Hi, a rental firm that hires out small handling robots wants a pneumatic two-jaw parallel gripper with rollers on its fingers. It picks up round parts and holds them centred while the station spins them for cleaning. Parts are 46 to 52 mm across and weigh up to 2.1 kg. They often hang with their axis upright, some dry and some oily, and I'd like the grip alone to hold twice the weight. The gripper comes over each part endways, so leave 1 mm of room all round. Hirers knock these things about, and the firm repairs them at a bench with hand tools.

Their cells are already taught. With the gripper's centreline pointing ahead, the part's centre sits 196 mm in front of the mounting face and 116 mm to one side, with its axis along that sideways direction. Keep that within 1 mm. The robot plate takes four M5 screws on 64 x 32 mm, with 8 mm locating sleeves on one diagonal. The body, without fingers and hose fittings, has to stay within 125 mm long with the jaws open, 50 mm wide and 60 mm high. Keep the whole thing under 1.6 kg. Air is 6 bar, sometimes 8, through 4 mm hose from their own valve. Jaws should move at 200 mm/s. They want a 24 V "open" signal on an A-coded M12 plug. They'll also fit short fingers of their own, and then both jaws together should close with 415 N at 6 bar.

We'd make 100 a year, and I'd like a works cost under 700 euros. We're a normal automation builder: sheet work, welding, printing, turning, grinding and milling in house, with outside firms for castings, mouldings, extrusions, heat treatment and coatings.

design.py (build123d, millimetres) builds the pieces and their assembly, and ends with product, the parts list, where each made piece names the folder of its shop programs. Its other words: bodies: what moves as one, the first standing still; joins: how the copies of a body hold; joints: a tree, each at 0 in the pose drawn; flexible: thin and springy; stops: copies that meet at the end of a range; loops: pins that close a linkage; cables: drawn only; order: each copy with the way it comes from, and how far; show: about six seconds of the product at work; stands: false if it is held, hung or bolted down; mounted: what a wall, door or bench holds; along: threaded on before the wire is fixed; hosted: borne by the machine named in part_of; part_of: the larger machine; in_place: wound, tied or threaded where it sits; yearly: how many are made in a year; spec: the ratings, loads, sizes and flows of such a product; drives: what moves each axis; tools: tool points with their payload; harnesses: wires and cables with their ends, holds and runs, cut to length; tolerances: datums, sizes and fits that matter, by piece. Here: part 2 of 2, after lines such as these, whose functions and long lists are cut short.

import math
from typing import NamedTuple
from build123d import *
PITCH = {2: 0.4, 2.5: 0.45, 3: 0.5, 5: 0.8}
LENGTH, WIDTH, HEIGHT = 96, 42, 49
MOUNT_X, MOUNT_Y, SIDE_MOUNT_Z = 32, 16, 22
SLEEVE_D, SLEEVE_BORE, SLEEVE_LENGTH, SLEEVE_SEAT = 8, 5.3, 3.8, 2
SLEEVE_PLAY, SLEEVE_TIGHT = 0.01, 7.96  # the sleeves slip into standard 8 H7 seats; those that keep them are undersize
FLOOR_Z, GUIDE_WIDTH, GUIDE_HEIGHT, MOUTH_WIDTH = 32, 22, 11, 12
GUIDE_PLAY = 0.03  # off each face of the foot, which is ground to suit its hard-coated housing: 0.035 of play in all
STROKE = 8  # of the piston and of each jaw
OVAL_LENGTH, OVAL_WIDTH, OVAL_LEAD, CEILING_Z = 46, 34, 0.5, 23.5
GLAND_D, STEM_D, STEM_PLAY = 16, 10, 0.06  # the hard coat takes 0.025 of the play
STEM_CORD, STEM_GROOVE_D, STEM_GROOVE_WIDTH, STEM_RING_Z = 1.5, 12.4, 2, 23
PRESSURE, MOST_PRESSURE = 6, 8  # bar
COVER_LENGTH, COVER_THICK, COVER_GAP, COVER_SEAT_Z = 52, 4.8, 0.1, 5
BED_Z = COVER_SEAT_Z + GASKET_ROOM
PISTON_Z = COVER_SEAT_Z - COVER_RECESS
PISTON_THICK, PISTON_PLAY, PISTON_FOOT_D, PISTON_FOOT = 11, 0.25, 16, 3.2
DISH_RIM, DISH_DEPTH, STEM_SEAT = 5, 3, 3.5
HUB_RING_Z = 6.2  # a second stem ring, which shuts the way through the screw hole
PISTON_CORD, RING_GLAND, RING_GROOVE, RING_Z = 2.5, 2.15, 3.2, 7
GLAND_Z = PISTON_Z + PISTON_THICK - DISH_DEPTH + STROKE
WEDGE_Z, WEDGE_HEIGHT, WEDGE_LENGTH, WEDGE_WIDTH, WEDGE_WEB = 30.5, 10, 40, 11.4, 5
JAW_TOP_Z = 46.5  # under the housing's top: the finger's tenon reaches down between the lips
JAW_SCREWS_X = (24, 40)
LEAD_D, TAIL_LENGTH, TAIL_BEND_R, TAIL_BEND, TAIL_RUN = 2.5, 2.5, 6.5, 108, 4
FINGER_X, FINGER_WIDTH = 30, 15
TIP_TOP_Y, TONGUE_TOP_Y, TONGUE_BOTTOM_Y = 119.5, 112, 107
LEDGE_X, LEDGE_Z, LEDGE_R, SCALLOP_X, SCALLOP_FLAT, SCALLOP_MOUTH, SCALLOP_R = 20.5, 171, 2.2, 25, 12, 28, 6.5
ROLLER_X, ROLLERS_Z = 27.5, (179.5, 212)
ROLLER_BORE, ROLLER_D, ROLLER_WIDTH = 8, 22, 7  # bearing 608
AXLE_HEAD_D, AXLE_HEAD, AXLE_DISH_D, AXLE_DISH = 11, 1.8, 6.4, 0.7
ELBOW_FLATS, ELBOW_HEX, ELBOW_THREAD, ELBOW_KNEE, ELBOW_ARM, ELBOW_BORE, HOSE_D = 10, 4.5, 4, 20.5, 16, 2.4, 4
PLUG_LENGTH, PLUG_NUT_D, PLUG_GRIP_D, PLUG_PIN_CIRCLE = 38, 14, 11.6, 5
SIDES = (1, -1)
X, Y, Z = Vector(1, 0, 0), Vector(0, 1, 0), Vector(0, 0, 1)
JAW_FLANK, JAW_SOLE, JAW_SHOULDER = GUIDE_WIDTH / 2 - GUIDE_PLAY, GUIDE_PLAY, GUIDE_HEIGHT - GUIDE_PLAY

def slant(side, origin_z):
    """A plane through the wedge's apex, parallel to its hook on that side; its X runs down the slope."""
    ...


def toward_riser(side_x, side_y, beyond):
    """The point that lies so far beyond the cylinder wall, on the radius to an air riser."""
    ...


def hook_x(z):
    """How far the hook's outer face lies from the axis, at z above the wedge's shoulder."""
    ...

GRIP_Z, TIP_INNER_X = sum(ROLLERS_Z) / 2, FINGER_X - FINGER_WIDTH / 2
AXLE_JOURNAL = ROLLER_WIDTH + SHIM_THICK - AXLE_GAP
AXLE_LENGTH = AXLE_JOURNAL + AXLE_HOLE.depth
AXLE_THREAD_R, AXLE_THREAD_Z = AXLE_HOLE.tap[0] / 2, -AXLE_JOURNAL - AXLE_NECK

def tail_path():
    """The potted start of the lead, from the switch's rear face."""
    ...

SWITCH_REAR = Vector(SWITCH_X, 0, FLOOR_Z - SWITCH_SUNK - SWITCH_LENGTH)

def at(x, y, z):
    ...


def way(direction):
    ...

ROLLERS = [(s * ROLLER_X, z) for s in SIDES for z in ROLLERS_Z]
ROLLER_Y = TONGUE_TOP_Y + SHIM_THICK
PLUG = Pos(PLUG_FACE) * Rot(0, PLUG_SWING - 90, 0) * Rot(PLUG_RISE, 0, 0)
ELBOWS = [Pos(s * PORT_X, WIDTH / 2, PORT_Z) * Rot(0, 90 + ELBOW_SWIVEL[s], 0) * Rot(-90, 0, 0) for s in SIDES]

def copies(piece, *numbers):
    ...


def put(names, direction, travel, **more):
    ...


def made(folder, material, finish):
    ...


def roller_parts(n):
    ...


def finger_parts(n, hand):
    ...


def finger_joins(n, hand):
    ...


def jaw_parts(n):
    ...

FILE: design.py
def jaw_steps(n, side):
    """The jaw gets its sleeves and cam on the bench, and goes into the channel with grease on foot and slot."""
    jaw, *sleeves, cam, cam_screw = jaw_parts(n)
    return [{"group": f"jaw {n}", "steps": [{"put": [jaw]}, put(sleeves, Z, 10), put([cam], -Z, 10), put([cam_screw], -Z, 12)]},
            put([f"@jaw {n}"], side * X, 55)]


def finger_steps(n, hand):
    """Axles are screwed and dowels pressed to their stops in the single pieces; the whole finger is screwed to its jaw last."""
    pair = (2 * n - 1, 2 * n)
    return [{"group": f"tip {n}", "steps": [
                {"put": [f"{hand} finger tip bar-1"]}, put(copies("Roller shim", *pair), Y, 12),
                *[put([f"Roller inner ring-{k}", *roller_parts(k)], Y, 12) for k in pair], put(copies("Roller axle, thread lock", *pair), Y, 18)]},
            {"group": f"bar {n}", "steps": [{"put": [f"Finger middle bar-{n}"]}, put(copies("Dowel", *(k + 4 for k in pair)), Y, 15)]},
            {"group": f"finger {n}", "steps": [
                {"put": [f"{hand} finger bracket-1"]}, put(copies("Dowel", *pair), Y, 15),
                put([f"@bar {n}"], Y, 20), put(copies("Bar screw, thread lock", *pair), Y, 25),
                put([f"@tip {n}"], Y, 20), put([f"Lap screw, thread lock-{n}"], -Y, 28)]},
            put([f"@finger {n}"], Z, 20), put(copies("Foot screw, thread lock", *pair), Z, 35)]


def guide_faces(floor, play, band, ra):
    """The five running faces of the channel or of a jaw's foot."""
    y, z = (MOUTH_WIDTH + GUIDE_WIDTH) / 4, floor + GUIDE_HEIGHT / 2
    spots = [(y, floor + play), *[(s * y, floor + GUIDE_HEIGHT - play) for s in SIDES], *[(s * (GUIDE_WIDTH / 2 - play), z) for s in SIDES]]
    return [{"at": [FINGER_X, *spot], "place": band, "ra": ra} for spot in spots]


def oval_faces(grow, z, ra):
    """Both flats and both round ends of an oval."""
    return [face for s in SIDES for face in (
        {"at": [0, s * (OVAL_WIDTH / 2 + grow), z], "place": 0.02, "ra": ra},
        {"at": [s * (OVAL_LENGTH / 2 + grow), 0, z], "size": [-0.03, 0.03], "position": 0.04, "ra": ra})]


ROLLER_NAMES = ["right inner roller", "right outer roller", "left inner roller", "left outer roller"]
BEARING = "sealed ball bearing 608-2RS, 8 x 22 x 7"
ELBOW = "push-in swivel elbow fitting M5 for 4 mm hose, 10 bar"
SWITCH = "inductive proximity switch 5 mm, PNP, 10-30 V 100 mA, range 0.8 mm, with lead and M12 plug"
PISTON_AREA = (OVAL_LENGTH - OVAL_WIDTH) * OVAL_WIDTH + math.pi * OVAL_WIDTH ** 2 / 4
CLOSING_AREA = PISTON_AREA - math.pi * STEM_D ** 2 / 4
CLOSING_FORCE = 415
WORKPIECE_D = 50  # the rollers close to 42 and open to 56; they grip 44 to 55, as the fingers spring 1.2 under full force
GRIPPED_AT = math.sqrt((WORKPIECE_D + ROLLER_D) ** 2 - (ROLLERS_Z[1] - ROLLERS_Z[0]) ** 2) / 2 - ROLLER_X
HOOK_CONTACT_Z = (FLOOR_Z + WEDGE_Z + WEDGE_HEIGHT) / 2

LEAD_LENGTH = 198
LEAD_WAY = [(38, 23, 10), (28, 24, 19), (17, 24, 28), (7, 24, 38), (-2, 25, 52), (-8, 38, 64), (-13, 63, 71),
            (-17, 88, 80), (-16, 107, 95), (-8, 113, 109), (1, 112, 114)]

product = {
    "name": "Pneumatic parallel gripper with roller fingers",
    "yearly": 100,
    "part_of": "handling robot",
    "mounted": ["Housing-1"],
    "stands": False,
    "pieces": {
        "Housing": made("housing", "aluminium 7075-T6", "#9a8468 anodised aluminium"),
        "Base cover": made("base_cover", "aluminium 7075-T6", "#26262e anodised aluminium"),
        "Cover gasket": made("cover_gasket", "rubber NBR", "black rubber"),
        "Piston": made("piston", "aluminium 7075-T6", "aluminium"),
        "Wedge hook": made("wedge_hook", "case-hardening steel 16MnCr5", "steel"),
        "Base jaw": made("base_jaw", "case-hardening steel 16MnCr5", "#85817f steel"),
        "Switch cam": made("switch_cam", "steel C45", "blackened steel"),
        "Cover sheet": made("cover_sheet", "steel DC01", "blackened steel"),
        "Sensor bracket": {**made("sensor_bracket", "acetal (POM)", "black plastic"), "flexible": True},
        "Centring sleeve": made("centring_sleeve", "alloy steel 42CrMo4", "steel"),
        "Label": made("label", "PET", "#0a5cb8 plastic"),
        "Right finger bracket": made("right_finger_bracket", "aluminium 7075-T6", "#1f1e1e anodised aluminium"),
        "Left finger bracket": made("left_finger_bracket", "aluminium 7075-T6", "#1f1e1e anodised aluminium"),
        "Finger middle bar": made("finger_middle_bar", "steel C45", "#2b2825 blackened steel"),
        "Right finger tip bar": made("right_finger_tip_bar", "steel C45", "#2b2825 blackened steel"),
        "Left finger tip bar": made("left_finger_tip_bar", "steel C45", "#2b2825 blackened steel"),
        "Roller axle, thread lock": {**made("roller_axle", "alloy steel 42CrMo4", "#655d53 steel"),
                                     "threads": [{"male": True, "d": 5, "pitch": PITCH[5], "from": [0, 0, AXLE_THREAD_Z], "to": [0, 0, -AXLE_LENGTH]}]},
        "Roller inner ring": {"bought": BEARING, "material": "bearing steel 100Cr6", "finish": "#7d756b steel", "grams": 3},
        "Roller outer ring": {"bought": BEARING, "material": "bearing steel 100Cr6", "finish": "#7d756b steel", "grams": 8.5},
        "Roller seal": {"bought": BEARING, "material": "rubber NBR", "finish": "black rubber", "grams": 0.25},
        "Roller shim": {"bought": "shim ring 8 x 12 x 0.5", "material": "spring steel", "finish": "steel"},
        "Dowel": {"bought": "ISO2338 6x20", "finish": "#574e46 steel"},
        "Foot screw, thread lock": {"bought": "ISO4762 M5x16", "finish": "zinc steel"},
        "Bar screw, thread lock": {"bought": "ISO4762 M5x16", "finish": "zinc steel"},
        "Lap screw, thread lock": {"bought": "ISO4762 M5x16", "finish": "zinc steel"},
        "Piston screw, thread lock": {"bought": "ISO10642 M5x12"},
        "Cover screw, thread lock": {"bought": "ISO7380 M3x10"},
        "Cam screw, thread lock": {"bought": "ISO7380 M2.5x4", "finish": "blackened steel"},
        "Sheet screw, thread lock": {"bought": "ISO4762 M2x4"},
        "Clamp screw, thread lock": {"bought": "ISO4026 M3x5"},
        "Side port plug": {"bought": "ISO4026 M5x5"},
        "Base port plug": {"bought": "ISO4026 M3x3"},
        "Magnet": {"bought": "MAGNET 4x2"},
        "Stem O-ring": {"bought": "ORING 10x1.5", "material": "rubber NBR"},
        "Piston O-ring": {"bought": "O-ring 37 x 2.5 NBR 70", "material": "rubber NBR", "finish": "black rubber"},
        "Elbow base": {"bought": ELBOW, "material": "brass C360", "finish": "nickel", "grams": 3,
                       "threads": [{"male": True, "d": 5, "pitch": PITCH[5], "from": [0, 0, 0], "to": [0, 0, -ELBOW_THREAD]}]},
        "Elbow body": {"bought": ELBOW, "material": "PBT-GF30", "finish": "black plastic", "grams": 3},
        "Elbow sealing washer": {"bought": "sealing washer 5 x 7.8 x 1 NBR", "material": "rubber NBR", "finish": "black rubber"},
        "Proximity switch": {"bought": SWITCH, "material": "stainless steel 303", "finish": "stainless steel", "grams": 2},
        "Switch tail": {"bought": SWITCH, "material": "PVC", "finish": "black plastic", "grams": 0.3},
        "Plug body": {"bought": SWITCH, "material": "PVC", "finish": "black plastic", "grams": 4},
        "Plug nut": {"bought": SWITCH, "material": "brass C360", "finish": "nickel", "grams": 8, "hosted": True,  # screws into the host's socket
                     "threads": [{"male": True, "d": 12, "pitch": 1, "from": [0, 0, 1.6], "to": [0, 0, 9.5]}]},
        "Plug pin": {"bought": SWITCH, "material": "brass C360", "finish": "brass", "grams": 0.05},
        "Lead potting": {"bought": "polyamide hot-melt adhesive", "material": "PA6", "finish": "#ddd3bd plastic", "grams": 1.5},
    },
    "bodies": {
        "housing": ["Housing-1"],
        "piston": ["Piston-1", "Piston O-ring-1", "Stem O-ring-2", "Magnet-1", "Magnet-2", "Piston screw, thread lock-1", "Wedge hook-1"],
        "right jaw": [*finger_parts(1, "Right"), "Plug body-1", "Plug nut-1", *copies("Plug pin", 1, 2, 3)],
        "left jaw": finger_parts(2, "Left"),
        **{name: roller_parts(n) for n, name in enumerate(ROLLER_NAMES, 1)},
    },
    "joins": [
        *finger_joins(1, "Right"), *finger_joins(2, "Left"),
        *[[name, "Housing-1", "press"] for name in copies("Centring sleeve", 5, 6)],
        *[[name, "Piston-1", "glue"] for name in copies("Magnet", 1, 2)],
        ["Label-1", "Housing-1", "glue"], ["Lead potting-1", "Housing-1", "glue"],
        *[[f"{place} port plug-{n}", seat, "glue"] for n in (1, 2) for place, seat in (("Side", "Housing-1"), ("Base", "Base cover-1"))],
        ["Sensor bracket-1", "Proximity switch-1", "clamp"],
        *[[f"Elbow body-{n}", f"Elbow base-{n}", "press"] for n in (1, 2)],
    ],
    "joints": [
        {"name": "piston", "type": "slide", "on": "housing", "moves": "piston", "at": at(0, 0, STEM_RING_Z), "axis": way(Z), "range": [0, STROKE]},
        *[{"name": name, "type": "slide", "on": "housing", "moves": name, "at": at(s * FINGER_X, 0, FLOOR_Z + GUIDE_HEIGHT / 2),
           "axis": way(s * X), "range": [0, STROKE]} for name, s in (("right jaw", 1), ("left jaw", -1))],
        *[{"name": name, "type": "hinge", "on": "right jaw" if x > 0 else "left jaw", "moves": name,
           "at": at(x, ROLLER_Y + ROLLER_WIDTH / 2, z), "axis": way(Y)} for name, (x, z) in zip(ROLLER_NAMES, ROLLERS)],
    ],
    "loops": [{"between": [name, "piston"], "type": "slot", "at": at(s * hook_x(HOOK_CONTACT_Z - WEDGE_Z), 0, HOOK_CONTACT_Z),
               "axis": way(Y), "along": way(slant(s, 0).x_dir)} for name, s in (("right jaw", 1), ("left jaw", -1))],
    "stops": [{"joint": "piston", "at": 0, "between": ["Piston-1", "Base cover-1"]},
              {"joint": "piston", "at": STROKE, "between": ["Piston-1", "Housing-1"]}],
    # Forces are pressure times area, before friction; the host throttles the exhaust for these heavy fingers
    "drives": [{"joint": "piston", "by": ["Housing-1", "Piston-1"], "rated": round(CLOSING_AREA * PRESSURE / 10),
                "peak": round(CLOSING_AREA * MOST_PRESSURE / 10), "speed": 200}],
    # At 6 bar and a friction of 0.1 in wedge and guide, each finger presses a 50 mm part with 132 N. The rollers enclose it
    # across their axes. Along them they hold 44 N on dry steel (0.15), 2.2 times the payload's weight, and 30 N on
    # oiled steel (0.1), 1.4 times: an oiled part of full weight is carried with a shoulder resting on the rollers.
    "tools": [{"on": "Right finger tip bar-1", "at": at(SCALLOP_X, TONGUE_TOP_Y, GRIP_Z), "payload_kg": 2.1}],
    # Supplies, all from the host: air at 6 bar through a 5/2 valve to the two elbows, and 24 V DC, 0.1 A to the
    # switch through its M12 plug, whose pin 4 goes to a controller input. The stop circuit is the host's.
    "harnesses": [{
        "name": "Switch lead",
        "ends": {"switch": {"on": "Switch tail-1", "by": "lead", "at": at(*(SWITCH_REAR + tail_path() @ 1)), "out": way(tail_path() % 1)},
                 "plug": {"on": "Plug body-1", "by": "mould", "at": at(*(PLUG * Pos(0, 0, PLUG_LENGTH)).position), "out": way(Plane(PLUG).z_dir)}},
        "runs": [["switch", LEAD_LENGTH, *[at(*p) for p in LEAD_WAY], "plug"]],
        "cables": [{"kind": "3x0.08 black PVC sensor cable", "d": LEAD_D, "from": "switch", "to": "plug",
                    "cores": [["+24V", "1", "1", "brown", 0.1], ["0V", "3", "3", "blue", 0.01], ["OPEN", "4", "4", "black", 0.1]]}],
    }],
    "order": [
        {"put": ["Housing-1"]},
        put(copies("Centring sleeve", 5, 6), -Y, 6),
        put(["Stem O-ring-1"], -Z, 30),
        put(copies("Sensor bracket", 1, 2), -Z, 35),
        *jaw_steps(1, 1), *jaw_steps(2, -1),
        put(["Wedge hook-1"], Z, 45, aside={name: way(s * X * (WEDGE_LENGTH / 2)) for n, s in enumerate(SIDES, 1) for name in jaw_parts(n)}),
        {"group": "piston", "steps": [{"put": ["Piston-1"]}, put(copies("Magnet", 1, 2), -Z, 8),
                                      put(["Piston O-ring-1"], Z, 12), put(["Stem O-ring-2"], Z, 8)]},
        put(["@piston"], -Z, 25),
        put(["Piston screw, thread lock-1"], -Z, 25),
        put(["Cover gasket-1"], -Z, 12),
        put(["Base cover-1"], -Z, 12),
        put(copies("Cover screw, thread lock", 1, 2, 3, 4), -Z, 15),
        put(["Cover sheet-1"], Z, 10),
        put(copies("Sheet screw, thread lock", 1, 2, 3, 4), Z, 10),
        put(copies("Base port plug", 1, 2), -Z, 8),
        put(copies("Side port plug", 1, 2), -Y, 8),
        put(copies("Elbow sealing washer", 1, 2), Y, 5),
        *[put([f"Elbow base-{n}", f"Elbow body-{n}"], Y, 10) for n in (1, 2)],
        put(["Label-1"], Y, 5),
        *finger_steps(1, "Right"), *finger_steps(2, "Left"),
        put(["Proximity switch-1", "Switch tail-1"], -Z, 35),
        put(copies("Clamp screw, thread lock", 1, 2), Y, 20),
        {"put": ["Lead potting-1"], "in_place": "poured"},
        put(["Plug body-1", "Plug nut-1", *copies("Plug pin", 1, 2, 3)], Y, 20),
    ],
    "show": [
        {"move": {"piston": STROKE}, "seconds": 1},
        {"move": {"piston": round(GRIPPED_AT, 1)}, "seconds": 0.8},
        {"move": {name: 720 for name in ROLLER_NAMES}, "seconds": 1.6, "steady": True},
        {"move": {"piston": STROKE}, "seconds": 0.8},
        {"move": {"piston": 0}, "seconds": 0.8},
        {"move": {"piston": STROKE}, "seconds": 0.5},
        {"move": {"piston": 0}, "seconds": 0.5},
    ],
    # Sizes hold before coating, roughness after it
    "tolerances": {
        "Housing": {"general": "ISO 2768-fH", "datums": [[MOUNT_X, 0, 0], [0, 0, GLAND_Z + 1]],
                    "features": [{"at": [0, 0, GLAND_Z + 1], "size": "H7", "ra": 0.4}, *oval_faces(0, GLAND_Z - STROKE / 2, 0.4),
                                 {"at": [COVER_LENGTH / 2 - 1, 0, BED_Z], "place": 0.03, "ra": 1.6}, *guide_faces(FLOOR_Z, 0, 0.013, 0.8),
                                 *[{"at": [s * MOUNT_X, 1 - WIDTH / 2, SIDE_MOUNT_Z], "size": "H7", "position": 0.02} for s in SIDES],
                                 *[{"at": [s * MOUNT_X, s * MOUNT_Y, 1], "size": "H7", "position": 0.02} for s in SIDES]]},
        "Base jaw": {"general": "ISO 2768-fH", "datums": [[FINGER_X, MOUTH_WIDTH / 2 + 2, JAW_SOLE], [FINGER_X, JAW_FLANK, GUIDE_HEIGHT / 2]],
                     "features": [*guide_faces(0, GUIDE_PLAY, 0.004, 0.4),
                                  *[{"at": [x, 0, JAW_TOP_Z - FLOOR_Z - 1], "size": "H6", "position": 0.01} for x in JAW_SCREWS_X]]},
        "Piston": {"general": "ISO 2768-fH", "datums": [[GLAND_D / 2, 0, PISTON_THICK - DISH_DEPTH], [STEM_D / 2, 0, HUB_RING_Z - 1.4]],
                   "features": [{"at": [STEM_D / 2, 0, HUB_RING_Z - 1.4], "size": "H7"}, *oval_faces(-PISTON_PLAY, PISTON_THICK - 1, 1.6),
                                *oval_faces(-RING_GLAND, RING_Z, 0.8)]},
        **{f"{hand} finger bracket": {"general": "ISO 2768-mK", "datums": [[s * (sum(JAW_SCREWS_X) / 2 - FINGER_X), 0, 0]],
                                      "features": [{"at": [s * (x - FINGER_X), 0, 1], "size": "H7", "position": 0.02} for x in JAW_SCREWS_X]}
           for hand, s in (("Right", 1), ("Left", -1))},
        "Centring sleeve": {"general": "ISO 2768-fH", "datums": [[(SLEEVE_D + SLEEVE_BORE) / 4, 0, 0]],
                            "features": [{"at": [(SLEEVE_D - SLEEVE_PLAY) / 2, 0, SLEEVE_SEAT], "size": "h6"}]},
        "Roller axle, thread lock": {"general": "ISO 2768-mK", "datums": [[(AXLE_HEAD_D + ROLLER_BORE) / 4, 0, 0]],
                                     "features": [{"at": [ROLLER_BORE / 2, 0, -AXLE_JOURNAL / 2], "size": "h6"}]},
    },
    "spec": {
        "grams": 1470,  # estimated: 0.55 kg of module, and the fingers by their volume
        "volts": 24,
        # Each jaw takes half of the piston's force and gives half of the closing force
        "work": [{"drive": "piston", "by": "fluid", "out": jaw_name, "travel": STROKE, "newtons": CLOSING_FORCE / 2,
                  "rated": round(CLOSING_AREA * PRESSURE / 10 / 2)} for jaw_name in ("right jaw", "left jaw")],
        "loads": [{"in": "Housing-1", "bar": MOST_PRESSURE}],
        "flows": [{"of": "air", "bar": PRESSURE, "in": at(*(elbow * Pos(ELBOW_ARM - 1, 0, ELBOW_KNEE)).position),
                   "out": at(*toward_riser(s, 1, -DISH_RIM), z), "bore": 1.5}  # for a stroke in 0.04 s
                  for s, elbow, z in zip(SIDES, ELBOWS, (GLAND_Z, PISTON_Z + PISTON_FOOT / 2))],
        "mates": [["Housing-1", "M5"]],
    },
}
